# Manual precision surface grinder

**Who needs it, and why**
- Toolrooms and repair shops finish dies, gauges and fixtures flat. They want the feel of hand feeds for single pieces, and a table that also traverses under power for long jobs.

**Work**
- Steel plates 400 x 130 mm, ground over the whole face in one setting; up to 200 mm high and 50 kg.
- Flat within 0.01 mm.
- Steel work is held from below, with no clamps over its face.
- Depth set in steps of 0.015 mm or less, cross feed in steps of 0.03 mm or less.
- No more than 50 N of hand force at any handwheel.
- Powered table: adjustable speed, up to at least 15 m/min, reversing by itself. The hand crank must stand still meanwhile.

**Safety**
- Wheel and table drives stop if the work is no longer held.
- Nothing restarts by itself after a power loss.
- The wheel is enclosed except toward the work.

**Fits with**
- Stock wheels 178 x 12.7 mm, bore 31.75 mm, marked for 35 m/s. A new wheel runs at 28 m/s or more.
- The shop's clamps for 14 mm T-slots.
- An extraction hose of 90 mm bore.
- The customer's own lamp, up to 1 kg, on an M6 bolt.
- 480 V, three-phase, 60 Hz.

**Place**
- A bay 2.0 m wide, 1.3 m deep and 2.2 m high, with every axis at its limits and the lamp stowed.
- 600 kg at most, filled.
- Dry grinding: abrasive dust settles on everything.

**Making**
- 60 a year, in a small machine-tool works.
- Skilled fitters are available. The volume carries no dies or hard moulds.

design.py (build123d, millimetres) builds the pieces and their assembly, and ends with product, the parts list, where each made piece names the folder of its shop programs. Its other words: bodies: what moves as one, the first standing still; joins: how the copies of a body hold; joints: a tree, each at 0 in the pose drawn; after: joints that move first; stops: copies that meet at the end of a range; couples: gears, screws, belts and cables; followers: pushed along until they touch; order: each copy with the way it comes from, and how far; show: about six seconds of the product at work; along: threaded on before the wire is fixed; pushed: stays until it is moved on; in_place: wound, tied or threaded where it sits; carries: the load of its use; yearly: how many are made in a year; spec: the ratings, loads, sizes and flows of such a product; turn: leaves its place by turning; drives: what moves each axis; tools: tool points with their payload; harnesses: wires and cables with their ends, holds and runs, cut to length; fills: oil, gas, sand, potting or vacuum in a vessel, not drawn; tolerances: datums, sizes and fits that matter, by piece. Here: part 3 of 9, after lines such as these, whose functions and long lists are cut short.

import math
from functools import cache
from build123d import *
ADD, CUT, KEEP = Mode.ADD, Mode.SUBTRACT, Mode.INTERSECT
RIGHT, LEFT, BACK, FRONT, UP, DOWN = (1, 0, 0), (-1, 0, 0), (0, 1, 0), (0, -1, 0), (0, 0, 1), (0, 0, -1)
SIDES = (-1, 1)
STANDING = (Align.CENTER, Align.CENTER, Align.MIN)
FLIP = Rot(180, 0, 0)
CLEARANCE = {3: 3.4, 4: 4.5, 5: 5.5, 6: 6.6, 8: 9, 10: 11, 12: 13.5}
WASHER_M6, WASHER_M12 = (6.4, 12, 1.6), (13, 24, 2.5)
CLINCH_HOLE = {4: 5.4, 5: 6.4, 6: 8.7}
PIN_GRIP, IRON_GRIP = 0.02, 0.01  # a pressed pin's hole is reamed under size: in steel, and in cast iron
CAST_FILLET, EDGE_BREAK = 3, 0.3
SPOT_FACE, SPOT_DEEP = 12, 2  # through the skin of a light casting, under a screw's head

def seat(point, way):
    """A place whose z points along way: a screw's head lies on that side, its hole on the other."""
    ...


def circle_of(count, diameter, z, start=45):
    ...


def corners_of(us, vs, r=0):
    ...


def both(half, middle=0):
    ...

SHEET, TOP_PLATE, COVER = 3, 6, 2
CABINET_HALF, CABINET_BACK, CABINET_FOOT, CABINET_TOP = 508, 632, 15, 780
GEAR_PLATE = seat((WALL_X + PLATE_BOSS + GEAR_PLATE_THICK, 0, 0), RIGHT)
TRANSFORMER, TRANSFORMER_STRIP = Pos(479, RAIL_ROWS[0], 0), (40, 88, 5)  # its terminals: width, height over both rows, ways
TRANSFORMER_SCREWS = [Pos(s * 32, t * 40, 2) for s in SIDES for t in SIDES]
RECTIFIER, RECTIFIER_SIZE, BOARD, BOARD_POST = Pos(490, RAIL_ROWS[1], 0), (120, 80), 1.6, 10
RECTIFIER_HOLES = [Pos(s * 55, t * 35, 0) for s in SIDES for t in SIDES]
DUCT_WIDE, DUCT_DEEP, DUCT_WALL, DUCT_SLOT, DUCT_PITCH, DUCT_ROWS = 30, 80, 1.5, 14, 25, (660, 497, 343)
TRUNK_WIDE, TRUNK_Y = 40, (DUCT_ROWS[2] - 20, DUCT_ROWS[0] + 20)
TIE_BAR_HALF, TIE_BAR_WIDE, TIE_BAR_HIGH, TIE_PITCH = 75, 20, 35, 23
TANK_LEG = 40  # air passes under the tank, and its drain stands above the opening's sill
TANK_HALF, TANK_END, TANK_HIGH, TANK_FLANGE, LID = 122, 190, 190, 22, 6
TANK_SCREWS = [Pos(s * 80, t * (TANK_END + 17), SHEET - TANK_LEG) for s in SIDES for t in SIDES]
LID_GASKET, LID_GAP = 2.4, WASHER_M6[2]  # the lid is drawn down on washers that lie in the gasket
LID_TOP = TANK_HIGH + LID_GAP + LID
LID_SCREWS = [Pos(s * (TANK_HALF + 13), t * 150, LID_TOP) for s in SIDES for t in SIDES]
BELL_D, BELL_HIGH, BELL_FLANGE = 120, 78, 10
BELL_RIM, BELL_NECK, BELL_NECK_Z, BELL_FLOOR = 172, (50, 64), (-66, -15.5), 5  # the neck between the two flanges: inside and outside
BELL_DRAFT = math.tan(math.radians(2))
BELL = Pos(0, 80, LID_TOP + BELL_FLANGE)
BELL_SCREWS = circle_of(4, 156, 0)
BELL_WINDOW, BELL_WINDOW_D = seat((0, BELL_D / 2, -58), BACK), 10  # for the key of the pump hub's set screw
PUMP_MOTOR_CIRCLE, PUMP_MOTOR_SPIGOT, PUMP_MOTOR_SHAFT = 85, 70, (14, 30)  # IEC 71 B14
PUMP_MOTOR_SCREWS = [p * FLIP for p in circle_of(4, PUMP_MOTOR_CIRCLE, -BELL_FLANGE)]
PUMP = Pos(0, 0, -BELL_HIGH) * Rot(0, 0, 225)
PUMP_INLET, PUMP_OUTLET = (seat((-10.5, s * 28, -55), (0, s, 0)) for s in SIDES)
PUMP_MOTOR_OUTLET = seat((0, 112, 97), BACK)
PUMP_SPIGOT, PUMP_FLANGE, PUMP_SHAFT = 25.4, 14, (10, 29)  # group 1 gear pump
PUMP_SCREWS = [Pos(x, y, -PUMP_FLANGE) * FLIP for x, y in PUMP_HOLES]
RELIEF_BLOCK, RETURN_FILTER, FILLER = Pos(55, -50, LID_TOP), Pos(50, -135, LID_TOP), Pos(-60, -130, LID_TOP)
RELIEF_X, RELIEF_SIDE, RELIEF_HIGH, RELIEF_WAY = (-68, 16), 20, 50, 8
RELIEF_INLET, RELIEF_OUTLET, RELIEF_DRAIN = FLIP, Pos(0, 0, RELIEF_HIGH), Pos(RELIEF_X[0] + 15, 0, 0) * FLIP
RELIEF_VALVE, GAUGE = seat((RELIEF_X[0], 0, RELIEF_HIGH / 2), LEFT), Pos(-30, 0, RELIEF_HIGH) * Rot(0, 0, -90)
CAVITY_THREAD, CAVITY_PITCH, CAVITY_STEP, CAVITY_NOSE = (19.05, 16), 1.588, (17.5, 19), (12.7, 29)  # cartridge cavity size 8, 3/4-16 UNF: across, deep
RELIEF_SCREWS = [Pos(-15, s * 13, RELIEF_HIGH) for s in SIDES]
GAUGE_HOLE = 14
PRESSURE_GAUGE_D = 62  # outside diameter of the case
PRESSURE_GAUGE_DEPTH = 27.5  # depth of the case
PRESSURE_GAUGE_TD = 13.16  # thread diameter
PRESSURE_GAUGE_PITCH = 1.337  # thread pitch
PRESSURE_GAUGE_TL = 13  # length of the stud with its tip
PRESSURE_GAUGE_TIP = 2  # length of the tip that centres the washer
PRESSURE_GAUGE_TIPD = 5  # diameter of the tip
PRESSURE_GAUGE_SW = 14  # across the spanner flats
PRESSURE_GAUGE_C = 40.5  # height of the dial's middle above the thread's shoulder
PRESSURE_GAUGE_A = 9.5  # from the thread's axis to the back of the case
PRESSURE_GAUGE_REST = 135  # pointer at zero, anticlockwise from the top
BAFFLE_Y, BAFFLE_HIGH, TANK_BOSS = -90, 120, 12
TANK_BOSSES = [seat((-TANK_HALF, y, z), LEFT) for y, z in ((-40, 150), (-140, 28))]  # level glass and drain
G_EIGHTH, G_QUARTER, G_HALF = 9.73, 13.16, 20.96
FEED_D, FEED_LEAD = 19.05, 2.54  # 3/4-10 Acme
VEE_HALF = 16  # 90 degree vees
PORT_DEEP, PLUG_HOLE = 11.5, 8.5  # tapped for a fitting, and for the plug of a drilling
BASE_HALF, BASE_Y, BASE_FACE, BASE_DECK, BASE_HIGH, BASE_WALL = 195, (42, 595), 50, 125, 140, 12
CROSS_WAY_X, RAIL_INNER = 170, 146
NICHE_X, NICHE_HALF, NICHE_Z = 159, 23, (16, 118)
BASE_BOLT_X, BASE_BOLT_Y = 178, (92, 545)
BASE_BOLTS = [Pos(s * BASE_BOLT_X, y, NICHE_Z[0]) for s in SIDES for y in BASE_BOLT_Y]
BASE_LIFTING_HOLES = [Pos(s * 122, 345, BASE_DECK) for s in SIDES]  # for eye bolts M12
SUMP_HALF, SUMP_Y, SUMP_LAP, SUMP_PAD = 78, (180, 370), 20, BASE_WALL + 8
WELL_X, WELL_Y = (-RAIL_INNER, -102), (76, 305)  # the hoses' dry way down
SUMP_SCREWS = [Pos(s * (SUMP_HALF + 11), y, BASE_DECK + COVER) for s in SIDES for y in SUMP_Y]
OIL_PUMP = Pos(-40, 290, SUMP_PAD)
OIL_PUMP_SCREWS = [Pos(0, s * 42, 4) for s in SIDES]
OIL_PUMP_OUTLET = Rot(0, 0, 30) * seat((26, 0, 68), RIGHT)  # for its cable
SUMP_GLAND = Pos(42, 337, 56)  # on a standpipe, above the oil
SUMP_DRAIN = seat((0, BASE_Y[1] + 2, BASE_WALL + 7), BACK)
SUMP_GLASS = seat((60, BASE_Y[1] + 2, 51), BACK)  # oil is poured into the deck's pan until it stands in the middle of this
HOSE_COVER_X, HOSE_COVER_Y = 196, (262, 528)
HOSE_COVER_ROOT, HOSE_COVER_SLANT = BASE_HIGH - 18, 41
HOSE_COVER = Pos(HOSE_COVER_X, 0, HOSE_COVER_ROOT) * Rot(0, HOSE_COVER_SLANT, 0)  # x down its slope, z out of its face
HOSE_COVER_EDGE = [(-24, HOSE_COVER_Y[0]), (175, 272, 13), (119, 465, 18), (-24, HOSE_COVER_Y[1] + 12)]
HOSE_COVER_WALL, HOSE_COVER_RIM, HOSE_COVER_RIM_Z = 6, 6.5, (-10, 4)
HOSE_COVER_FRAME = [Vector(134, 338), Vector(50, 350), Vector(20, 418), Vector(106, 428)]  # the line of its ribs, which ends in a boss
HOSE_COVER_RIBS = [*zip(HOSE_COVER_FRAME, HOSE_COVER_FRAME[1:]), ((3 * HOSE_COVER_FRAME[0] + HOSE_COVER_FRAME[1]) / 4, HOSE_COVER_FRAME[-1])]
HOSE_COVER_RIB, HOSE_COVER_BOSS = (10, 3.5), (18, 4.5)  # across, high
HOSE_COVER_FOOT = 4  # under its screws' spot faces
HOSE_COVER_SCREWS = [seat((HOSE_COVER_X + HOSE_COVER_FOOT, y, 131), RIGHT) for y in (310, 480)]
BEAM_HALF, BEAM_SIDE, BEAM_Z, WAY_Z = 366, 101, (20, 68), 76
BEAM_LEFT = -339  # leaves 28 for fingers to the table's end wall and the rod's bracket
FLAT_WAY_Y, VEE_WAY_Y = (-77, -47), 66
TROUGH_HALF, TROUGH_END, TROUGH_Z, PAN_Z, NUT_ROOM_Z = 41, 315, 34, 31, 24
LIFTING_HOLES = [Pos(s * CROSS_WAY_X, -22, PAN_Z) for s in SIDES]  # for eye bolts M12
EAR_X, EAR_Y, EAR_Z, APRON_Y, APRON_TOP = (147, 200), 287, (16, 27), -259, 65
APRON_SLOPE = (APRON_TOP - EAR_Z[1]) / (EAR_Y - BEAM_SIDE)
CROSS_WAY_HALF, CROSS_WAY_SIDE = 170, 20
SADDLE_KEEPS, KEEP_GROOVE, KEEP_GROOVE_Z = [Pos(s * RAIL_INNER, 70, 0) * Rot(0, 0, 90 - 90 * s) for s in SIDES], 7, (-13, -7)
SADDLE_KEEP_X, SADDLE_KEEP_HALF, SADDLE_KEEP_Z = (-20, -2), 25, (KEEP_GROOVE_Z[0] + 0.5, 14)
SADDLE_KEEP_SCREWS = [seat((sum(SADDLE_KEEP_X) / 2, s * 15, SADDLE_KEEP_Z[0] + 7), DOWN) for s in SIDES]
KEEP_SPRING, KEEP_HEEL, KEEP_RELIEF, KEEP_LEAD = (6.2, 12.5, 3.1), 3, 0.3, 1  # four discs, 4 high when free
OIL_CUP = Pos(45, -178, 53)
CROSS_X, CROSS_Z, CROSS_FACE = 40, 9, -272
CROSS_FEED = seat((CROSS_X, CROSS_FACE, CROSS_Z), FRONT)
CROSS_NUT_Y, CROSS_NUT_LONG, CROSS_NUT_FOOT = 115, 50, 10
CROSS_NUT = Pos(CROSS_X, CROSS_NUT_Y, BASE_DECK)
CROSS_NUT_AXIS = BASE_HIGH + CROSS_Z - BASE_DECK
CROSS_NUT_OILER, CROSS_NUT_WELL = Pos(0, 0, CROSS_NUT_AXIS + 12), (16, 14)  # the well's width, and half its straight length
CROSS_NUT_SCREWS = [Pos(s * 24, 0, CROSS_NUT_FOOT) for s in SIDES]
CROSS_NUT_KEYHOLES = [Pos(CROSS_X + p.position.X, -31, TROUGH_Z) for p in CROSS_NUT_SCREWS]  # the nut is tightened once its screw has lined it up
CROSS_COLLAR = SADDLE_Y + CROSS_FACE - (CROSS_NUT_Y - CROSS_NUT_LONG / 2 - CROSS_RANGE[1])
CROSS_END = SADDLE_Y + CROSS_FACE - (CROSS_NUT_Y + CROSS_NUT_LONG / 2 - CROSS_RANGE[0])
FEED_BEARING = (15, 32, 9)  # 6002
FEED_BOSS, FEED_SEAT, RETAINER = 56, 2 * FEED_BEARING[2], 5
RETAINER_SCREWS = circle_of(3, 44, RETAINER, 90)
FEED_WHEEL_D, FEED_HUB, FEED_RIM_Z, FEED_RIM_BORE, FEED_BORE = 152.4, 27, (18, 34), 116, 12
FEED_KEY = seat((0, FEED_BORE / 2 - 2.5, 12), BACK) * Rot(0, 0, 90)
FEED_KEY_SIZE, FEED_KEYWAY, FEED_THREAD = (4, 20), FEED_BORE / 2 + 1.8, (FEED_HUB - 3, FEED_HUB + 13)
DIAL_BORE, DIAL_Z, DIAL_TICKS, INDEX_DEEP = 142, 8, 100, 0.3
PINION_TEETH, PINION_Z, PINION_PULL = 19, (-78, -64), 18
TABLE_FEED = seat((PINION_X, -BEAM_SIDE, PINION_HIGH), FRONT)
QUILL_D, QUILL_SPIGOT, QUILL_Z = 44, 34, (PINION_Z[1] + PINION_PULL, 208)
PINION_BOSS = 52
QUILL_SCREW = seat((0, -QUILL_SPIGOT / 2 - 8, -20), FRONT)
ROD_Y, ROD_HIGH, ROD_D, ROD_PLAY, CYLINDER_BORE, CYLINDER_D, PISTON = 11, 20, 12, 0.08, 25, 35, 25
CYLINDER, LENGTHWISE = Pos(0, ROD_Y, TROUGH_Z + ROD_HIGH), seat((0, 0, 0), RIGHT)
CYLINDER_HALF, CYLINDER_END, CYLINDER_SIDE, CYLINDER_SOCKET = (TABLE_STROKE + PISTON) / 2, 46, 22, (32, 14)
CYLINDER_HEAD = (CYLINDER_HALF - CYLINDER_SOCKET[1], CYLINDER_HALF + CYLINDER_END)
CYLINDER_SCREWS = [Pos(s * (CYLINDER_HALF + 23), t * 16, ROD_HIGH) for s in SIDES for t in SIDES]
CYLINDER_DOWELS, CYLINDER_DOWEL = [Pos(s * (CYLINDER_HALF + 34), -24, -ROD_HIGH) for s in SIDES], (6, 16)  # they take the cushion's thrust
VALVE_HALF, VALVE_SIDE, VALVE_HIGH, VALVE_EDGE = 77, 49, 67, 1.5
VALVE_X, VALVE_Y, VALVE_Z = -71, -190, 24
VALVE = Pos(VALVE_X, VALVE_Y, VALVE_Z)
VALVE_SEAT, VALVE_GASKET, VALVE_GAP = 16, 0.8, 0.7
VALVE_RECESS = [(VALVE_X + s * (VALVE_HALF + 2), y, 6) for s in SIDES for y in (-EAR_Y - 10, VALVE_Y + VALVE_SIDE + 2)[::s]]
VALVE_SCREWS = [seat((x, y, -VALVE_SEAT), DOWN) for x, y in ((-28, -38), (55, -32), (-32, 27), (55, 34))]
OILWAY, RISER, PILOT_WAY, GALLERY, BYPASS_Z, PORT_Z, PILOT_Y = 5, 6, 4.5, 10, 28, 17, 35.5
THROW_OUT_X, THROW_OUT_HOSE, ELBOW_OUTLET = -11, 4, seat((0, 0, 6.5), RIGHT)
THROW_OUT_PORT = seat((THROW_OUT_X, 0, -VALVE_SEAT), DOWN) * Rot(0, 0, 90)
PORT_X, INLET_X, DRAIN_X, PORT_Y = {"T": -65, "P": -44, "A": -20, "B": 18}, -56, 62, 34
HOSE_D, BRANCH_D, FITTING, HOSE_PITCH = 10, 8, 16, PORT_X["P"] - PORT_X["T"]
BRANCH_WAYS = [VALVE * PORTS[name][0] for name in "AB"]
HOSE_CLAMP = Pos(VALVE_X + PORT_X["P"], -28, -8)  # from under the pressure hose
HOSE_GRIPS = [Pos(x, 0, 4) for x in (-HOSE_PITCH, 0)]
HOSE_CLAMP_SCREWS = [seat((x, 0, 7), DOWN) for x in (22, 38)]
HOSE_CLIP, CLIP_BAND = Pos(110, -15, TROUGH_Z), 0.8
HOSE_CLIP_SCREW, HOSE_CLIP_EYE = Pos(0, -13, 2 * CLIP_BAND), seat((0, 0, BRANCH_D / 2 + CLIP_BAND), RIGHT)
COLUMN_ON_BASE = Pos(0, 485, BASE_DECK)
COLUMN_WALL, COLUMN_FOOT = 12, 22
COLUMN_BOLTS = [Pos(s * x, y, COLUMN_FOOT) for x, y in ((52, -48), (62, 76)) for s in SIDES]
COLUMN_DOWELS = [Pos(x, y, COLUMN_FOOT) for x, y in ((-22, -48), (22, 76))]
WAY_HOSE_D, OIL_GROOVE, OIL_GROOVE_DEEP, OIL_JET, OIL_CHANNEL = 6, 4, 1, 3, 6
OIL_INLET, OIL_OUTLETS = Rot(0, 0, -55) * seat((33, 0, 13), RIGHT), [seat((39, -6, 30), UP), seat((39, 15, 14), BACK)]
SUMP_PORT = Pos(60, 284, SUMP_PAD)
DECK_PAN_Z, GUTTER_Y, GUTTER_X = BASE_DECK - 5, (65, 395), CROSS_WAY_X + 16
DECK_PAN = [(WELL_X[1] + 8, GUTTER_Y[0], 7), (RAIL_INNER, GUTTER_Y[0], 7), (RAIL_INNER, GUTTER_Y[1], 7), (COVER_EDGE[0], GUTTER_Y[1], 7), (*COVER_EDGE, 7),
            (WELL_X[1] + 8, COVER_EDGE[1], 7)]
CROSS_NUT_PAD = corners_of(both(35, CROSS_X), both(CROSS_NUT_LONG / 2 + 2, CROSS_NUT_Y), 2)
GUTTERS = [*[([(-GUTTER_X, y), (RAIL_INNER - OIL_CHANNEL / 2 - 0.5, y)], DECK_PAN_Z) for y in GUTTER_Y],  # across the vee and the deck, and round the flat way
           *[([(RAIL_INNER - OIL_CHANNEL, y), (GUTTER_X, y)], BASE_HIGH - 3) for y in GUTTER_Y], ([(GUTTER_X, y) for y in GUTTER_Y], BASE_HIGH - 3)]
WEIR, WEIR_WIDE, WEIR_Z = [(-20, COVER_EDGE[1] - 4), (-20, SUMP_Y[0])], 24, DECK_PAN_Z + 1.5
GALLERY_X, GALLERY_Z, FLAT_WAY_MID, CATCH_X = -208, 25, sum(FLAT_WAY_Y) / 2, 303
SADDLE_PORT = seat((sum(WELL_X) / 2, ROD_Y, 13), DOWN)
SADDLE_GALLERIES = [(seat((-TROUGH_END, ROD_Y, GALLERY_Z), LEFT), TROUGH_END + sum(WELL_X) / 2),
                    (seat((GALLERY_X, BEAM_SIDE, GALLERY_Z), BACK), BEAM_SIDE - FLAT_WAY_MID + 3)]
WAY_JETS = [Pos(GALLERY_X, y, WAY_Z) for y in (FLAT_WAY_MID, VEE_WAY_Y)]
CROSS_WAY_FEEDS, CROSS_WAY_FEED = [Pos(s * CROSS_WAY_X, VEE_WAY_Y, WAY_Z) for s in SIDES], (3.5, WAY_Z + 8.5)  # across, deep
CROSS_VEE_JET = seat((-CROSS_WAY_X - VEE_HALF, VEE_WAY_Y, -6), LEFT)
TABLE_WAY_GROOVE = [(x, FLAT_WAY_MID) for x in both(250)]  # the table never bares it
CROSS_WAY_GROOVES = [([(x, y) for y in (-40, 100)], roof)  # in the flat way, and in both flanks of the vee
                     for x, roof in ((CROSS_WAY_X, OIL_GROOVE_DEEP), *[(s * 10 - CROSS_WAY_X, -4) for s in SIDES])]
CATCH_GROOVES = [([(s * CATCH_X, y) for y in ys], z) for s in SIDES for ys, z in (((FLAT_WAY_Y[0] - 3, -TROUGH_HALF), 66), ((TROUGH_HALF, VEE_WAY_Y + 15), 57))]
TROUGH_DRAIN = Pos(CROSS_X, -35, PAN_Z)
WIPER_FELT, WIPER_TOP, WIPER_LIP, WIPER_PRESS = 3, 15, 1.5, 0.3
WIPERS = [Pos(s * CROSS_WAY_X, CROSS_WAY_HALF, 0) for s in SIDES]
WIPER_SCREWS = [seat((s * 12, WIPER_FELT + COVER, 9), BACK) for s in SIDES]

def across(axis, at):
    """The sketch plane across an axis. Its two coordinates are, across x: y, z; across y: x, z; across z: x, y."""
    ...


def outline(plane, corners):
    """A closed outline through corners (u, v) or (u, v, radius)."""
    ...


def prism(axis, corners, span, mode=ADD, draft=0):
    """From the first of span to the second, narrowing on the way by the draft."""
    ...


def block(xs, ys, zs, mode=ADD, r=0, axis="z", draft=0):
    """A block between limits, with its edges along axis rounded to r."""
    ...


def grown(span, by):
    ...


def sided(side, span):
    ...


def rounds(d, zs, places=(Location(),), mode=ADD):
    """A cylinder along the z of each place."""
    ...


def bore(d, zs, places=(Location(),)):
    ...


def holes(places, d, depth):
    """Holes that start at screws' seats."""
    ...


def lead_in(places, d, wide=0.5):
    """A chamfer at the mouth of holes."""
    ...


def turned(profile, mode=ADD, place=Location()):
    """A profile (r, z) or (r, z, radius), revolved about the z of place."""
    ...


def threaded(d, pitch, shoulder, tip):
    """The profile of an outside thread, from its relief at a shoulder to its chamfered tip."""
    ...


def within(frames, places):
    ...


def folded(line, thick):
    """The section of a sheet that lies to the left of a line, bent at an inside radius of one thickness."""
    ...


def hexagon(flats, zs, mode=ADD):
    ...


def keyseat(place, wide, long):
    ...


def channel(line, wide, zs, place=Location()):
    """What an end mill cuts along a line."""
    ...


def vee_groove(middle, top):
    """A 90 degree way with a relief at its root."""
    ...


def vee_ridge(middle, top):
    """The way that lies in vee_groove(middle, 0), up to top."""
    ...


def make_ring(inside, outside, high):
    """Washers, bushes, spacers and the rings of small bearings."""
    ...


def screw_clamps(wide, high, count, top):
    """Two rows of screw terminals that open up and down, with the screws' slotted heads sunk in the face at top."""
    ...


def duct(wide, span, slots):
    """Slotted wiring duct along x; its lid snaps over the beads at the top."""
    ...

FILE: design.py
def make_trunk_duct():
    with BuildPart() as body:
        duct(TRUNK_WIDE, TRUNK_Y, range(DUCT_ROWS[2], TRUNK_Y[1], DUCT_PITCH))
        for y in DUCT_ROWS:  # fingers broken out at each branch
            block(both(DUCT_WIDE / 2, y), (-TRUNK_WIDE, 0), (8, DUCT_DEEP), CUT)
    return body.part


@cache
def make_duct_lid(wide, span):
    with BuildPart() as lid:
        half = [(wide / 2 + y, DUCT_DEEP + z) for y, z in ((0.7, 0), (0.7, -2.1), (0.1, -2.1), (0.7, -4), (1.8, -4), (1.8, DUCT_WALL))]
        prism("x", half + [(-y, z) for y, z in half[::-1]], span)
    return lid.part


@cache
def make_tie_bar():  # the cables are tied to it
    with BuildPart() as bar:
        prism("y", folded([(s * TIE_BAR_HALF, z) for s in (1, -1) for z in (0, TIE_BAR_HIGH)[::s]], COVER), both(TIE_BAR_WIDE / 2))
        with BuildSketch(Plane.XY.offset(TIE_BAR_HIGH)):
            with GridLocations(TIE_PITCH / 2, 0, 10, 1):
                SlotOverall(11, 4, rotation=90)
        extrude(amount=-COVER, mode=CUT)
    return bar.part


@cache
def make_stud(flange=0):
    with BuildPart() as stud:
        turned([(0, 0), (2.5, 0), (2.5, 11.4), (1.9, 12), (0, 12)])
        if flange:
            rounds(13, (-flange, 0))
    return stud.part


def make_isolator_shaft():
    with BuildPart() as shaft:
        end = CABINET_HALF - GEAR_PLATE.position.X - 14
        rounds(8, (50, end - 12))
        block(both(9), both(1.5), (end - 16, end))
    return shaft.part


def make_transformer():
    with BuildPart() as transformer:
        block(both(42), both(47), (0, 2), r=3)
        block(both(48), both(22), (2, 82))
        block(both(31), both(34), (16, 68), r=8)
        block(both(TRANSFORMER_STRIP[0] / 2), both(TRANSFORMER_STRIP[1] / 2), (22, 44))
        screw_clamps(*TRANSFORMER_STRIP, 44)
        holes(TRANSFORMER_SCREWS, CLEARANCE[5], 2)
    return transformer.part


def make_rectifier_board():
    with BuildPart() as board:
        block(both(RECTIFIER_SIZE[0] / 2), both(RECTIFIER_SIZE[1] / 2), (0, BOARD))
        bore(3.2, (0, BOARD), RECTIFIER_HOLES)
    return board.part


@cache
def make_board_post():
    with BuildPart() as post:
        hexagon(5.5, (0, BOARD_POST))
        rounds(3, (-6, 0))
        bore(3, (3, BOARD_POST))
    return post.part


# ================================================================ hydraulic unit
def make_tank_shell():
    with BuildPart() as shell:
        half = [(TANK_HALF, 0), (TANK_HALF, TANK_HIGH - SHEET), (TANK_HALF + TANK_FLANGE, TANK_HIGH - SHEET)]
        prism("y", folded([(-x, z) for x, z in half[::-1]] + half, SHEET), both(TANK_END))
        holes(LID_SCREWS, CLINCH_HOLE[6], LID + LID_GAP + SHEET)
        holes(TANK_BOSSES, 18, SHEET)
    return shell.part


@cache
def make_tank_end():
    with BuildPart() as end:
        prism("x", folded([(TANK_END, TANK_HIGH), (TANK_END, -TANK_LEG), (TANK_END + 28, -TANK_LEG)], SHEET), both(TANK_HALF + SHEET))
        holes(TANK_SCREWS, 7.5, SHEET)
    return end.part


def make_tank_baffle():  # parts the return from the suction; its cut corners let the tank drain
    with BuildPart() as baffle:
        half = [(TANK_HALF - SHEET - 25, SHEET), (TANK_HALF - SHEET, SHEET + 25), (TANK_HALF - SHEET, BAFFLE_HIGH)]
        prism("y", half + [(-x, z) for x, z in half[::-1]], (BAFFLE_Y, BAFFLE_Y + SHEET))
    return baffle.part


@cache
def make_tank_boss():  # G1/2
    return make_ring(G_HALF, 32, TANK_BOSS)


def make_tank_gasket():
    with BuildPart() as gasket:
        zs = both(LID_GASKET / 2, TANK_HIGH + LID_GAP / 2)
        block(both(TANK_HALF + TANK_FLANGE), both(TANK_END + SHEET), zs, r=5)
        block(both(TANK_HALF - SHEET), both(TANK_END - 7), zs, CUT, r=5)
        holes(LID_SCREWS, WASHER_M6[1] + 0.5, LID + LID_GASKET)
    return gasket.part


@cache
def make_level_glass():
    with BuildPart() as glass:
        rounds(G_HALF, (-9, 0))
        hexagon(27, (0, 8))
        bore(16, (6, 8))
    return glass.part


@cache
def make_drain_plug(d, flats):
    with BuildPart() as plug:
        turned([(0, -10), (d / 2, -10), (d / 2, 0), (d / 2 + 2.5, 0), (d / 2 + 2.5, 4, 0.5), (0, 4)])
        hexagon(flats, (-3, 4), CUT)
    return plug.part


def make_tank_lid():
    with BuildPart() as lid:
        block(both(TANK_HALF + TANK_FLANGE), both(TANK_END + SHEET), (LID_TOP - LID, LID_TOP), r=5)
        holes(LID_SCREWS, 7.5, LID)
        holes([BELL], BELL_D + 6, 20)
        holes(within(BELL, BELL_SCREWS), 6, 20)
        holes([RETURN_FILTER, FILLER], 22, LID)
        bore(22, (0, LID), within(RELIEF_BLOCK, [RELIEF_INLET, RELIEF_DRAIN]))
        holes(within(RELIEF_BLOCK, RELIEF_SCREWS), 6, RELIEF_HIGH + LID)
    return lid.part


def bell_waist():
    """The room round the neck, between the two flanges. It widens away from the parting, which runs through the axis."""
    (low, high), reach = BELL_NECK_Z, BELL_RIM / 2 + 10
    with BuildPart() as waist:
        half = [(0, high), (reach, high + BELL_DRAFT * reach), (reach, low - BELL_DRAFT * reach), (0, low)]
        prism("y", half + [(-x, z) for x, z in half[2:0:-1]], both(reach))
        r, rise = BELL_NECK[1] / 2, BELL_DRAFT * (BELL_NECK[1] / 2 + 2 * CAST_FILLET)
        turned([(r, low - rise, CAST_FILLET + 1), (r, high + rise, CAST_FILLET + 1), (reach, high + 10), (reach, low - 10)], KEEP)
    return waist.part


def bell_room(top, hole_r):
    """The cored room for the coupling, from its top down to the hole in its floor."""
    r, floor = BELL_NECK[0] / 2, BELL_FLOOR - BELL_HIGH
    return [(r, top), (r, floor + BELL_DRAFT * (r - PUMP_SPIGOT / 2), CAST_FILLET), (hole_r, floor + BELL_DRAFT * (hole_r - PUMP_SPIGOT / 2))]


def make_bell_housing():  # IEC 71 B14 above, group 1 pump below
    with BuildPart() as bell:
        turned([(PUMP_SPIGOT / 2, -BELL_HIGH), (BELL_D / 2, -BELL_HIGH), (BELL_D / 2, -BELL_FLANGE), (BELL_RIM / 2, -BELL_FLANGE),
                (BELL_RIM / 2, 0), (PUMP_MOTOR_SPIGOT / 2, 0), (PUMP_MOTOR_SPIGOT / 2, -3), *bell_room(-3, PUMP_SPIGOT / 2)])
        add(bell_waist(), mode=CUT)
        holes(BELL_SCREWS, CLEARANCE[6], BELL_FLANGE)
        holes(PUMP_MOTOR_SCREWS, CLEARANCE[6], BELL_FLANGE)
        bore(11, (0, BELL_HIGH), PUMP_MOTOR_SCREWS)
        holes(within(PUMP, PUMP_SCREWS), 6, PUMP_FLANGE + 15)
        holes([BELL_WINDOW], BELL_WINDOW_D, BELL_D / 2)
    return bell.part


def make_pump_motor():
    with BuildPart() as motor:
        turned([(0, -2.5), (PUMP_MOTOR_SPIGOT / 2, -2.5), (PUMP_MOTOR_SPIGOT / 2, 0), (52.5, 0), (52.5, 37), (66, 37), (66, 53), (61, 53), (61, 158), (69, 158),
                (69, 213, 7), (0, 213)])
        with Locations(*circle_of(24, 128, 53, 0)):
            Box(9, 2.5, 105, align=STANDING)
        block(both(47), (55, PUMP_MOTOR_OUTLET.position.Y), (48, 142), r=6, axis="y")  # terminal box
        bore(6, (0, 11), circle_of(4, PUMP_MOTOR_CIRCLE, 0))
        bore(PUMP_MOTOR_SHAFT[0] + 0.2, (-3, 190))
    return motor.part


def make_gear_pump():
    with BuildPart() as pump:
        block((-53.7, 34.2), both(34.2), (-PUMP_FLANGE, 0), r=8)
        rounds(PUMP_SPIGOT, (0, 6))
        block(both(27, -10.5), both(28), (-90, -PUMP_FLANGE), r=17)
        holes(PUMP_SCREWS, 7, PUMP_FLANGE)
        holes([PUMP_INLET], G_HALF, 14)
        holes([PUMP_OUTLET], G_QUARTER, 12)
        bore(PUMP_SHAFT[0] + 0.2, (-24, 6))
        bore(22.2, (-44.1, -23.9))
    return pump.part


def make_gear_pump_shaft():
    with BuildPart() as shaft:
        rounds(PUMP_SHAFT[0], (-24, PUMP_SHAFT[1]))
        rounds(22, (-44, -24))
        block(both(1.2), (0, 6), (12, 27))
    return shaft.part


def make_relief_block():
    with BuildPart() as body:
        block(RELIEF_X, both(RELIEF_SIDE), (0, RELIEF_HIGH))
        holes([RELIEF_INLET, RELIEF_OUTLET, RELIEF_DRAIN], G_QUARTER, PORT_DEEP)
        holes([GAUGE], G_QUARTER, GAUGE_HOLE)
        holes([RELIEF_OUTLET], RELIEF_WAY, RELIEF_HIGH)
        holes([RELIEF_DRAIN, GAUGE], OILWAY, RELIEF_HIGH / 2)
        for d, deep in (CAVITY_THREAD, CAVITY_STEP, CAVITY_NOSE, (RELIEF_WAY, -RELIEF_X[0])):
            holes([RELIEF_VALVE], d, deep)
        lead_in([RELIEF_VALVE], CAVITY_THREAD[0], 1)
        holes(RELIEF_SCREWS, CLEARANCE[6], RELIEF_HIGH)
    return body.part


def make_relief_valve():
    r, nose = CAVITY_THREAD[0] / 2, CAVITY_NOSE[0] / 2 - 0.03
    with BuildPart() as valve:
        turned([(0, -18), (3.5, -18), (3.5, -28), (nose, -28), (nose, -19), (4.8, -19), (4.8, -13), (r, -13), (r, -3), (8, -3), (8, 0), (6.7, 0), (6.7, 60, 1), (0, 60)])
        hexagon(22.2, (0, 8))
        hexagon(17, (44, 50))  # the lock nut of the setting screw
        hexagon(6, (55, 60), CUT)
    return valve.part


def make_spill_pipe():
    with BuildPart() as pipe:
        rounds(G_QUARTER, (-8, 112))
        bore(RELIEF_WAY, (-8, 112))
    return pipe.part


# the gauge
def make_pressure_gauge_stem():
    down, up = (Align.CENTER, Align.CENTER, Align.MAX), (Align.CENTER, Align.CENTER, Align.MIN)
    with BuildPart() as stem:
        Box(PRESSURE_GAUGE_SW, PRESSURE_GAUGE_SW, PRESSURE_GAUGE_C, align=up)  # the spanner flats
        with Locations(Location((0, 0, PRESSURE_GAUGE_C), (90, 0, 0))):
            Cylinder(PRESSURE_GAUGE_D / 2 - 1, 3 * PRESSURE_GAUGE_SW, mode=Mode.SUBTRACT)  # the case sits on it
        Cylinder(PRESSURE_GAUGE_TD / 2, PRESSURE_GAUGE_TL - PRESSURE_GAUGE_TIP, align=down)
        chamfer(stem.edges().group_by(Axis.Z)[0], PRESSURE_GAUGE_PITCH / 2)
        Cylinder(PRESSURE_GAUGE_TIPD / 2, PRESSURE_GAUGE_TL, align=down)
        Cylinder(PRESSURE_GAUGE_TIPD / 4, PRESSURE_GAUGE_TL + 2, align=down, mode=Mode.SUBTRACT)
    return stem.part


def make_pressure_gauge_case():
    up = (Align.CENTER, Align.CENTER, Align.MIN)
    front = PRESSURE_GAUGE_DEPTH - PRESSURE_GAUGE_A
    with BuildPart(Plane((0, 0, PRESSURE_GAUGE_C), (1, 0, 0), (0, -1, 0))) as case:
        with Locations((0, 0, -PRESSURE_GAUGE_A)):
            Cylinder(PRESSURE_GAUGE_D / 2 - 1, PRESSURE_GAUGE_DEPTH, align=up)
        fillet(case.edges().group_by(Axis.Y)[-1], 2)
        with Locations((0, 0, front - 6)):
            Cylinder(PRESSURE_GAUGE_D / 2, 6, align=up)  # the ring that holds the window
        fillet(case.edges().group_by(Axis.Y)[0], 0.9)
        with Locations((0, 0, front - 5)):
            Cylinder(PRESSURE_GAUGE_D / 2 - 2.5, 5, align=up, mode=Mode.SUBTRACT)
    return case.part


def make_pressure_gauge_dial():
    with BuildPart() as dial:
        with BuildSketch(Plane((0, PRESSURE_GAUGE_A - PRESSURE_GAUGE_DEPTH + 5, PRESSURE_GAUGE_C), (1, 0, 0), (0, -1, 0))):
            Circle(PRESSURE_GAUGE_D / 2 - 2.6)
            with PolarLocations(PRESSURE_GAUGE_D * 0.385, 51, -45, 270, endpoint=True):
                Rectangle(PRESSURE_GAUGE_D * 0.03, PRESSURE_GAUGE_D * 0.005, mode=Mode.SUBTRACT)  # the scale is printed
            with PolarLocations(PRESSURE_GAUGE_D * 0.37, 11, -45, 270, endpoint=True):
                Rectangle(PRESSURE_GAUGE_D * 0.06, PRESSURE_GAUGE_D * 0.012, mode=Mode.SUBTRACT)
        extrude(amount=0.5)
    return dial.part


def make_pressure_gauge_pointer():
    with BuildPart() as pointer:
        with BuildSketch(Plane((0, PRESSURE_GAUGE_A - PRESSURE_GAUGE_DEPTH + 4.3, PRESSURE_GAUGE_C), (1, 0, 0), (0, -1, 0))):
            Circle(PRESSURE_GAUGE_D * 0.05)
            with Locations(Location((0, 0, 0), (0, 0, PRESSURE_GAUGE_REST))):
                Polygon((-PRESSURE_GAUGE_D * 0.025, -PRESSURE_GAUGE_D * 0.13), (PRESSURE_GAUGE_D * 0.025, -PRESSURE_GAUGE_D * 0.13),
                        (PRESSURE_GAUGE_D * 0.004, PRESSURE_GAUGE_D * 0.36), (-PRESSURE_GAUGE_D * 0.004, PRESSURE_GAUGE_D * 0.36), align=None)
        extrude(amount=0.5)
    return pointer.part


@cache
def make_lid_fitting(d, high, pipe, way=OILWAY):
    """A unit that screws in by a G1/2 stem, with a pipe below"""
    with BuildPart() as fitting:
        turned([(0, -pipe), (8, -pipe), (8, -12), (G_HALF / 2, -12), (G_HALF / 2, 8), (d / 2, 8), (d / 2, high, 5), (0, high)])
        hexagon(30, (0, 8))
        bore(way, (-pipe, high))
    return fitting.part


@cache
def make_hose_fitting(d, flats):
    with BuildPart() as fitting:
        rounds(d, (-8, FITTING))
        hexagon(flats, (0, 5))
        hexagon(flats, (7, FITTING))
        bore(OILWAY, (-8, FITTING))
    return fitting.part


@cache
def make_push_in_fitting(d, body):  # tightened by a key from inside; its hose goes in without a tool
    with BuildPart() as fitting:
        turned([(0, -8), (d / 2, -8), (d / 2, 0), (body / 2, 0), (body / 2, FITTING - 3), (body / 2 - 1.5, FITTING - 3), (body / 2 - 1.5, FITTING - 1.5),
                (body / 2, FITTING - 1.5), (body / 2, FITTING), (0, FITTING)])
        hexagon(OILWAY, (-8, FITTING), CUT)
    return fitting.part


@cache
def make_elbow_fitting():
    with BuildPart() as elbow:
        rounds(5, (-4, 0))
        hexagon(8, (0, 2))
        rounds(8, (2, ELBOW_OUTLET.position.Z + 4.5))
        rounds(7.5, (0, FITTING), [ELBOW_OUTLET])
        bore(2.2, (-4, ELBOW_OUTLET.position.Z + 1.5))
        bore(2, (0, FITTING), [ELBOW_OUTLET])
    return elbow.part

# ================================================================ base
@cache
def base_casting():
    front, rear = BASE_Y
    with BuildPart() as base:
        half = [(120, BASE_FACE, 8), (128, front, 8), (BASE_HALF, front, 16), (BASE_HALF, rear, 16)]
        prism("z", half + [(-x, y, r) for x, y, r in half[::-1]], (0, BASE_HIGH), draft=1)
        block(both(RAIL_INNER), BASE_Y, (BASE_DECK, BASE_HIGH), CUT)
        block(both(130), (front, BASE_FACE + BASE_WALL), (0, 4), CUT)  # relief between the front feet
        # the sump
        narrow, wide = NICHE_X - BASE_WALL, BASE_HALF - BASE_WALL - 2
        steps = (BASE_BOLT_Y[0] + NICHE_HALF + BASE_WALL, BASE_BOLT_Y[1] - NICHE_HALF - BASE_WALL)
        half = [(narrow, BASE_FACE + BASE_WALL + 2), (narrow, steps[0]), (wide, steps[0]), (wide, steps[1]), (narrow, steps[1]), (narrow, rear - BASE_WALL - 2)]
        prism("z", [(x, y, 10) for x, y in half] + [(-x, y, 10) for x, y in half[::-1]], (BASE_WALL, BASE_DECK - 14), CUT)
        rib = (SUMP_Y[1] + 28, SUMP_Y[1] + 38)  # under the column's face, open for the oil
        block(both(wide), rib, (BASE_WALL, BASE_DECK))
        block(both(90), rib, (BASE_WALL, 80), CUT, r=10, axis="y")
        rounds(34, (-COLUMN_FOOT - 30, -COLUMN_FOOT), within(COLUMN_ON_BASE, COLUMN_BOLTS))
        rounds(24, (-CROSS_NUT_FOOT - 22, -CROSS_NUT_FOOT), within(CROSS_NUT, CROSS_NUT_SCREWS))
        rounds(30, (-32, 0), BASE_LIFTING_HOLES)
        with Locations(OIL_PUMP * FLIP):
            Box(60, 104, 10, align=STANDING)
        prism("z", [(WELL_X[1], BASE_FACE + BASE_WALL), (WELL_X[1] + 10, BASE_FACE + BASE_WALL), (WELL_X[1] + 10, WELL_Y[1] + 10, 18), (-wide, WELL_Y[1] + 10),
                    (-wide, WELL_Y[1]), (WELL_X[1], WELL_Y[1], 8)], (BASE_WALL, BASE_DECK))
        block(WELL_X, WELL_Y, (0, BASE_DECK), CUT, r=8)
        for boss in (SUMP_GLAND, SUMP_PORT):
            rounds(28, (-boss.position.Z, 0), [boss])
        rounds(28, (-8, 0), [SUMP_DRAIN])
        rounds(36, (-8, 0), [SUMP_GLASS])
        block(both(SUMP_HALF), SUMP_Y, (BASE_DECK - 14, BASE_DECK), CUT, r=20)
        bore(56, (-14, 0), [COLUMN_ON_BASE])  # oil returns from the column
        for s in SIDES:  # niches for the hold-down bolts
            for y in BASE_BOLT_Y:
                block(sided(s, (NICHE_X, BASE_HALF)), both(NICHE_HALF, y), NICHE_Z, CUT, r=6, axis="x")
        block((BASE_HALF - 5, HOSE_COVER_X), grown(HOSE_COVER_Y, -30), (HOSE_COVER_ROOT, BASE_HIGH))
    return base.part


def make_base():
    with BuildPart() as base:
        add(base_casting())
        prism("y", vee_groove(-CROSS_WAY_X, BASE_HIGH), BASE_Y, CUT)
        block(both(RAIL_INNER + KEEP_GROOVE), BASE_Y, [BASE_HIGH + z for z in KEEP_GROOVE_Z], CUT)
        extrude(outline(across("z", DECK_PAN_Z), DECK_PAN) - outline(across("z", DECK_PAN_Z), CROSS_NUT_PAD), BASE_DECK - DECK_PAN_Z, dir=UP, mode=CUT)
        for line, floor in GUTTERS:
            channel(line, OIL_CHANNEL, (floor, BASE_HIGH))
        channel(WEIR, WEIR_WIDE, (WEIR_Z, BASE_DECK))
        holes(BASE_BOLTS, 14, NICHE_Z[0])
        holes(BASE_LIFTING_HOLES, 12, 24)
        holes(within(COLUMN_ON_BASE, COLUMN_BOLTS), 12, COLUMN_FOOT + 30)
        holes(within(COLUMN_ON_BASE, COLUMN_DOWELS), 8, COLUMN_FOOT + 14)
        holes(within(CROSS_NUT, CROSS_NUT_SCREWS), 8, CROSS_NUT_FOOT + 22)
        holes(SUMP_SCREWS, 5, COVER + 14)
        holes(within(OIL_PUMP, OIL_PUMP_SCREWS), 5, 16)
        holes(HOSE_COVER_SCREWS, 5, HOSE_COVER_FOOT + 12)
        holes([SUMP_GLAND], 10.5, SUMP_GLAND.position.Z)
        holes([SUMP_GLAND], 12, 12)
        holes([SUMP_PORT], G_EIGHTH, SUMP_PAD)
        holes([SUMP_DRAIN], G_QUARTER, 20)
        holes([SUMP_GLASS], G_HALF, 20)
    return base.part


def make_sump_cover():
    with BuildPart() as cover:
        block(both(SUMP_HALF + SUMP_LAP), grown(SUMP_Y, SUMP_LAP), (BASE_DECK, BASE_DECK + COVER), r=8)
        holes(SUMP_SCREWS, CLEARANCE[5], COVER)
    return cover.part


def make_oil_pump():
    with BuildPart() as pump:
        block(both(26), both(50), (0, 4), r=8)
        turned([(0, 4), (30, 4), (30, 26), (26, 28), (26, 78, 6), (0, 78)])
        block((24, 48), both(15), (4, 30))
        rounds(16, (-6, 0), [OIL_INLET])
        holes([OIL_INLET, *OIL_OUTLETS], G_EIGHTH, 10)
        rounds(10, (-4, 8), [OIL_PUMP_OUTLET])
        holes(OIL_PUMP_SCREWS, CLEARANCE[5], 4)
    return pump.part


def make_way_oil_filter():
    with BuildPart() as element:
        turned([(0, -7), (G_EIGHTH / 2, -7), (G_EIGHTH / 2, 32), (14, 32, 1), (14, 80, 1), (0, 80)])
        hexagon(13, (0, 4))
        bore(OILWAY + 1, (-7, 34))
        bore(24, (34, 78))
    return element.part


def hose_cover_layer(inset, zs, draft, mode=ADD):
    """The cover's outline, drawn in by inset, from one height to another."""
    with BuildSketch(across("z", zs[0])) as sketch:
        add(outline(Plane.XY, HOSE_COVER_EDGE))
        if inset:
            offset(amount=-inset)
    face = sketch.sketch.face()
    extrude(face if face.normal_at().Z * (zs[1] - zs[0]) > 0 else -face, abs(zs[1] - zs[0]), taper=draft, mode=mode)


def on_hose_cover(x, z):
    """A point beside the base's pad, in the cover's section."""
    point = (HOSE_COVER.inverse() * Pos(HOSE_COVER_X + x, 0, z)).position
    return (point.X, point.Z)


def hose_cover_hollow():
    with BuildPart() as hollow:
        hose_cover_layer(HOSE_COVER_WALL, (HOSE_COVER_RIM_Z[0], -HOSE_COVER_WALL), 5)
        fillet(hollow.edges().group_by(Axis.Z)[-1], CAST_FILLET)
    return hollow.part


def hose_cover_casting(stock=0):
    low, high = HOSE_COVER_RIM_Z
    foot, root = HOSE_COVER_FOOT + SPOT_DEEP, HOSE_COVER_ROOT - 10
    with BuildPart() as cover:
        hose_cover_layer(0, (low, high), 3)
        hose_cover_layer(HOSE_COVER_RIM, (high, 0), 25, CUT)
        prism("y", [on_hose_cover(-stock, BASE_HIGH), (*on_hose_cover(foot, BASE_HIGH), 2), on_hose_cover(foot, root), on_hose_cover(-stock, root)], grown(HOSE_COVER_Y, 20))
        hose_cover_layer(0, (low, 25), 3, KEEP)
        add(hose_cover_hollow(), mode=CUT)
        prism("y", [on_hose_cover(x, z) for x, z, _ in corners_of((-40, -stock), both(40, HOSE_COVER_ROOT))], grown(HOSE_COVER_Y, 20), CUT)
        for start, end in HOSE_COVER_RIBS:
            with BuildSketch():
                SlotCenterPoint((Vector(start) + Vector(end)) / 2, end, HOSE_COVER_RIB[0])
            extrude(amount=HOSE_COVER_RIB[1], taper=30)
        with Locations(HOSE_COVER_FRAME[-1]):
            Cone(HOSE_COVER_BOSS[0] / 2, HOSE_COVER_BOSS[0] / 2 - 3, HOSE_COVER_BOSS[1], align=STANDING)
        fillet(cover.faces().filter_by(Axis.Z).filter_by_position(Axis.Z, *both(0.01)).edges(), CAST_FILLET)
    return cover.part


def make_hose_cover():
    """Leans from the base over the place where the lines pass into the cabinet: a ribbed panel in a deep rim."""
    screws = within(HOSE_COVER.inverse(), HOSE_COVER_SCREWS)
    with BuildPart() as cover:
        add(hose_cover_casting())
        holes(screws, CLEARANCE[5], HOSE_COVER_FOOT)
        bore(SPOT_FACE, (0, SPOT_DEEP), screws)
    return cover.part


def make_cross_nut():
    with BuildPart() as nut:
        half = [(33, 0), (33, CROSS_NUT_FOOT), (15, CROSS_NUT_FOOT), (15, CROSS_NUT_AXIS + 14)]
        prism("y", half + [(-x, z) for x, z in half[::-1]], both(CROSS_NUT_LONG / 2))
        bore(FEED_D, both(CROSS_NUT_LONG / 2), [seat((0, 0, CROSS_NUT_AXIS), FRONT)])
        holes(CROSS_NUT_SCREWS, CLEARANCE[8], CROSS_NUT_FOOT)
        channel([(0, y) for y in both(CROSS_NUT_WELL[1])], CROSS_NUT_WELL[0], (0, 2), CROSS_NUT_OILER)  # catches the oil that drips from the saddle
        holes([CROSS_NUT_OILER], OIL_GROOVE, 6)
    return nut.part


# ================================================================ saddle and feeds
def feed_seat(place, passage, deep):
    """The seat of a feed shaft's two bearings, with the holes for their retainer."""
    bore(FEED_BEARING[1], (-FEED_SEAT, 0), [place])
    bore(passage, (-deep, 0), [place])
    holes(within(place, RETAINER_SCREWS), 4, RETAINER + 11)


def dial_finger(place):
    """A cast finger beside the dial."""
    reach = FEED_WHEEL_D / 2
    extrude(place * outline(Plane.XZ, [(18, -26), (reach, -6, 3), (reach, DIAL_Z - 1), (reach - 2.5, DIAL_Z - 1), (reach - 2.5, 0), (18, 0)]), 6, both=True)


def index_line(place):
    """The line on the finger that the dial is read by."""
    reach = FEED_WHEEL_D / 2
    extrude(place * outline(Plane.XY, [(reach, -INDEX_DEEP), (reach, INDEX_DEEP), (reach - INDEX_DEEP, 0)]), DIAL_Z, both=True, mode=CUT)


@cache
def saddle_casting():
    under, top = BEAM_Z
    nose = EAR_Z[1] + APRON_SLOPE * (EAR_Y + APRON_Y)
    ports, drop = VALVE_Y + VALVE_SIDE, HOSE_CLAMP.position
    with BuildPart() as saddle:
        half = [(300, under, 40), (BEAM_HALF, 38, 4), (BEAM_HALF, top)]
        prism("y", half + [(-c[0], *c[1:]) for c in half[::-1]], both(BEAM_SIDE))
        # the apron, hollow below, and the ears that cover the cross ways
        prism("x", [(APRON_Y, 0, 3), (APRON_Y, nose, 8), (-BEAM_SIDE, APRON_TOP), (-BEAM_SIDE, APRON_TOP - 12), (APRON_Y + 12, nose - 10, 5), (APRON_Y + 12, 0, 3)],
              both(EAR_X[0]))
        for s in SIDES:
            prism("x", [(-EAR_Y, EAR_Z[0]), (-EAR_Y, EAR_Z[1], 5), (-BEAM_SIDE, APRON_TOP), (BEAM_SIDE, APRON_TOP), (EAR_Y, EAR_Z[1], 5), (EAR_Y, EAR_Z[0])],
                  sided(s, EAR_X))
        block(both(CROSS_WAY_SIDE, CROSS_WAY_X), both(CROSS_WAY_HALF), (0, under))
        prism("y", vee_ridge(-CROSS_WAY_X, under), both(CROSS_WAY_HALF))
        for s, keep in zip(SIDES, SADDLE_KEEPS):
            block(sided(s, (RAIL_INNER + SADDLE_KEEP_X[0], CROSS_WAY_X - CROSS_WAY_SIDE)), both(SADDLE_KEEP_HALF + 2, keep.position.Y), (SADDLE_KEEP_Z[1], under))
        # the table's ways, the trough for rack and cylinder, and ribs round the oil galleries
        block(both(BEAM_HALF), FLAT_WAY_Y, (top, WAY_Z))
        block(both(BEAM_HALF), both(VEE_HALF + 6, VEE_WAY_Y), (top, WAY_Z))
        for xs in ((-124, -5), (5, 124), (217, 290)):
            for s in SIDES:
                block(xs, sided(s, (TROUGH_HALF + 10, BEAM_SIDE - 10)), (under, 47), CUT, r=8)
        rounds(PINION_BOSS, (-92, 0), [TABLE_FEED])
        block((-TROUGH_END, SADDLE_PORT.position.X), both(8, ROD_Y), (EAR_Z[0], PAN_Z))
        block(both(8, GALLERY_X), (FLAT_WAY_MID - 8, BEAM_SIDE), (EAR_Z[0], under))
        rounds(22, (-10, 0), [SADDLE_PORT])
        block(both(BEAM_HALF), both(TROUGH_HALF), (TROUGH_Z, WAY_Z), CUT)
        block(both(TROUGH_END - 7), both(TROUGH_HALF), (PAN_Z, TROUGH_Z), CUT)  # the oil gathers round the pads
        for s in SIDES:
            block(sided(s, (TROUGH_END, BEAM_HALF)), both(TROUGH_HALF), (under, WAY_Z), CUT)
            block(sided(s, grown(CYLINDER_HEAD, 1)), (-TROUGH_HALF, ROD_Y + CYLINDER_SIDE), (PAN_Z, TROUGH_Z))
        block((drop.X - HOSE_PITCH - 17, VALVE_X + PORT_X["B"] + 15), (-TROUGH_HALF, drop.Y + 16), (PAN_Z, TROUGH_Z))
        block(both(9, HOSE_CLIP.position.X), (-TROUGH_HALF, HOSE_CLIP.position.Y + 4), (PAN_Z, TROUGH_Z))
        block(both(20, CROSS_X), both(BEAM_SIDE), (under, NUT_ROOM_Z), CUT)
        block((-BEAM_HALF, BEAM_LEFT), both(BEAM_SIDE), (under, WAY_Z), CUT)
        rounds(16, (PAN_Z - TROUGH_Z, 0), CROSS_NUT_KEYHOLES)
        # cross feed boss
        rounds(FEED_BOSS, (-38, 0), [CROSS_FEED])
        dial_finger(CROSS_FEED)
        # seats of the valve block and the oil cup
        block(both(VALVE_HALF + 10, VALVE_X), (APRON_Y + 6, ports + 10), (VALVE_Z - VALVE_SEAT, VALVE_Z + 3))
        block(both(VALVE_HALF + 10, VALVE_X), (VALVE_Y - 25, ports + 10), (VALVE_Z, VALVE_Z + 16))
        block(both(VALVE_HALF + 10, VALVE_X), (VALVE_Y + 20, ports + 10), (VALVE_Z, VALVE_Z + 25))
        prism("z", VALVE_RECESS, (VALVE_Z - VALVE_GAP, top), CUT)
        block((drop.X - HOSE_PITCH - 10, drop.X + 10), (ports, drop.Y + 10), (under, VALVE_Z + PORT_Z + 10), CUT)  # the hoses' way down
        rounds(22, (-16, 0), [OIL_CUP])
    return saddle.part


def make_saddle():
    with BuildPart() as saddle:
        add(saddle_casting())
        prism("x", vee_groove(VEE_WAY_Y, WAY_Z), both(BEAM_HALF), CUT)
        bore(QUILL_SPIGOT, (PINION_Z[0] - 4, 0), [TABLE_FEED])
        bore(8, (-10, 3), [TABLE_FEED * QUILL_SCREW])
        feed_seat(CROSS_FEED, 28, 90)
        index_line(CROSS_FEED)
        holes(within(VALVE, VALVE_SCREWS), CLEARANCE[6], VALVE_SEAT)
        holes([VALVE * THROW_OUT_PORT], 5, VALVE_SEAT)
        holes(within(CYLINDER, CYLINDER_DOWELS), CYLINDER_DOWEL[0] - IRON_GRIP, TROUGH_Z - BEAM_Z[0])
        bore(16, (0, -TROUGH_HALF - VALVE_Y - VALVE_SIDE), BRANCH_WAYS)
        holes(within(HOSE_CLAMP, HOSE_CLAMP_SCREWS), 5, 35)
        holes([HOSE_CLIP * HOSE_CLIP_SCREW], 4, 11)
        holes([OIL_CUP], 10, 16)
        holes(within(CYLINDER, CYLINDER_SCREWS), 6, 60)
        holes(LIFTING_HOLES, 12, 22)
        holes(CROSS_NUT_KEYHOLES, 9, TROUGH_Z - BEAM_Z[0])
        holes(within(WIPERS, WIPER_SCREWS), 4, 15)
        holes(within(SADDLE_KEEPS, SADDLE_KEEP_SCREWS), 6, 35)
        # way oil
        holes([SADDLE_PORT], G_EIGHTH, PORT_DEEP)
        for place, deep in SADDLE_GALLERIES:
            holes([place], OILWAY, deep)
            holes([place], 6, PLUG_HOLE)
        holes(WAY_JETS, OIL_JET, WAY_Z - GALLERY_Z)
        holes(CROSS_WAY_FEEDS, *CROSS_WAY_FEED)
        holes([CROSS_VEE_JET], OIL_JET, 2 * VEE_HALF)
        holes([TROUGH_DRAIN], 8, PAN_Z - BEAM_Z[0])
        channel(TABLE_WAY_GROOVE, OIL_GROOVE, (WAY_Z - OIL_GROOVE_DEEP, WAY_Z))
        for line, roof in CROSS_WAY_GROOVES:
            channel(line, OIL_GROOVE, (-VEE_HALF, roof))
        for line, floor in CATCH_GROOVES:
            channel(line, OIL_CHANNEL, (floor, WAY_Z))
    return saddle.part


@cache
def make_saddle_keep():
    (back, face), (low, top), tip, lip = SADDLE_KEEP_X, SADDLE_KEEP_Z, KEEP_GROOVE - 1, KEEP_GROOVE_Z[1]
    with BuildPart() as keep:
        prism("y", [(back, low), (tip, low), (tip, lip), (face, lip), (face, top), (back, top)], both(SADDLE_KEEP_HALF))
        chamfer(keep.edges().filter_by(Axis.X).filter_by_position(Axis.Z, *both(0.01, lip)), KEEP_LEAD)
        block((back + KEEP_HEEL, face), both(SADDLE_KEEP_HALF), (top - KEEP_RELIEF, top), CUT)
        holes(SADDLE_KEEP_SCREWS, CLEARANCE[6], top - low)
        bore(13, (-KEEP_SPRING[2], top - low), SADDLE_KEEP_SCREWS)
    return keep.part


def wiper(section, ys, lift):
    with BuildPart() as strip:
        prism("y", [(x, z + lift * (z < WIPER_TOP)) for x, z, *_ in section], ys)
        holes(WIPER_SCREWS, CLEARANCE[4], WIPER_FELT + COVER)
    return strip.part


def make_vee_wiper():
    return wiper(vee_ridge(0, WIPER_TOP), (0, WIPER_FELT), -WIPER_PRESS)


def make_vee_wiper_plate():
    return wiper(vee_ridge(0, WIPER_TOP), (WIPER_FELT, WIPER_FELT + COVER), WIPER_LIP)


def make_flat_wiper():
    return wiper(corners_of(both(CROSS_WAY_SIDE), (0, WIPER_TOP)), (0, WIPER_FELT), -WIPER_PRESS)


def make_flat_wiper_plate():
    return wiper(corners_of(both(CROSS_WAY_SIDE), (0, WIPER_TOP)), (WIPER_FELT, WIPER_FELT + COVER), WIPER_LIP)


def make_hose_clip():
    with BuildPart() as clip:
        block(both(6), (-19, -2), (0, 2 * CLIP_BAND))
        rounds(BRANCH_D + 2 * CLIP_BAND, both(6), [HOSE_CLIP_EYE])
        bore(BRANCH_D, both(6), [HOSE_CLIP_EYE])
        holes([HOSE_CLIP_SCREW], CLEARANCE[4], 2 * CLIP_BAND)
    return clip.part


def make_hose_clamp():
    with BuildPart() as clamp:
        high = BEAM_Z[0] - HOSE_CLAMP.position.Z
        prism("y", [(-HOSE_PITCH - 8, 0), (46, 0), (46, high), (14, high), (14, 8, 5.5), (-HOSE_PITCH - 8, 8)], both(9))
        bore(HOSE_D, both(4), HOSE_GRIPS)
        holes(HOSE_CLAMP_SCREWS, CLEARANCE[5], high)
        bore(10, (0, 7), HOSE_CLAMP_SCREWS)
    return clamp.part


def make_oil_cup():
    with BuildPart() as cup:
        turned([(0, -8), (5, -8), (5, 0), (9, 0), (9, 4, 1.5), (0, 4)])
    return cup.part


def feed_shaft_end():
    """The profile of a feed shaft from its bearing shoulder to the thread for the handwheel's nut."""
    journal, neck = FEED_BEARING[0] / 2, FEED_BORE / 2 - 0.01
    return [(FEED_D / 2, -FEED_SEAT), (journal, -FEED_SEAT), (journal, -1), (journal - 0.5, -0.5), (neck, -0.5), (neck, FEED_THREAD[0] - 0.5),
            (neck - 0.5, FEED_THREAD[0]), *threaded(10, 1.5, *FEED_THREAD), (0, FEED_THREAD[1])]


def make_cross_screw():
    with BuildPart() as screw:
        turned([(0, CROSS_END), *threaded(FEED_D, FEED_LEAD, CROSS_COLLAR, CROSS_END)[::-1], (13, CROSS_COLLAR), (13, CROSS_COLLAR + 6), (FEED_D / 2, CROSS_COLLAR + 6),
                *feed_shaft_end()])
        keyseat(FEED_KEY, *FEED_KEY_SIZE)
        bore(8, (CROSS_END, CROSS_END + 18))
    return screw.part
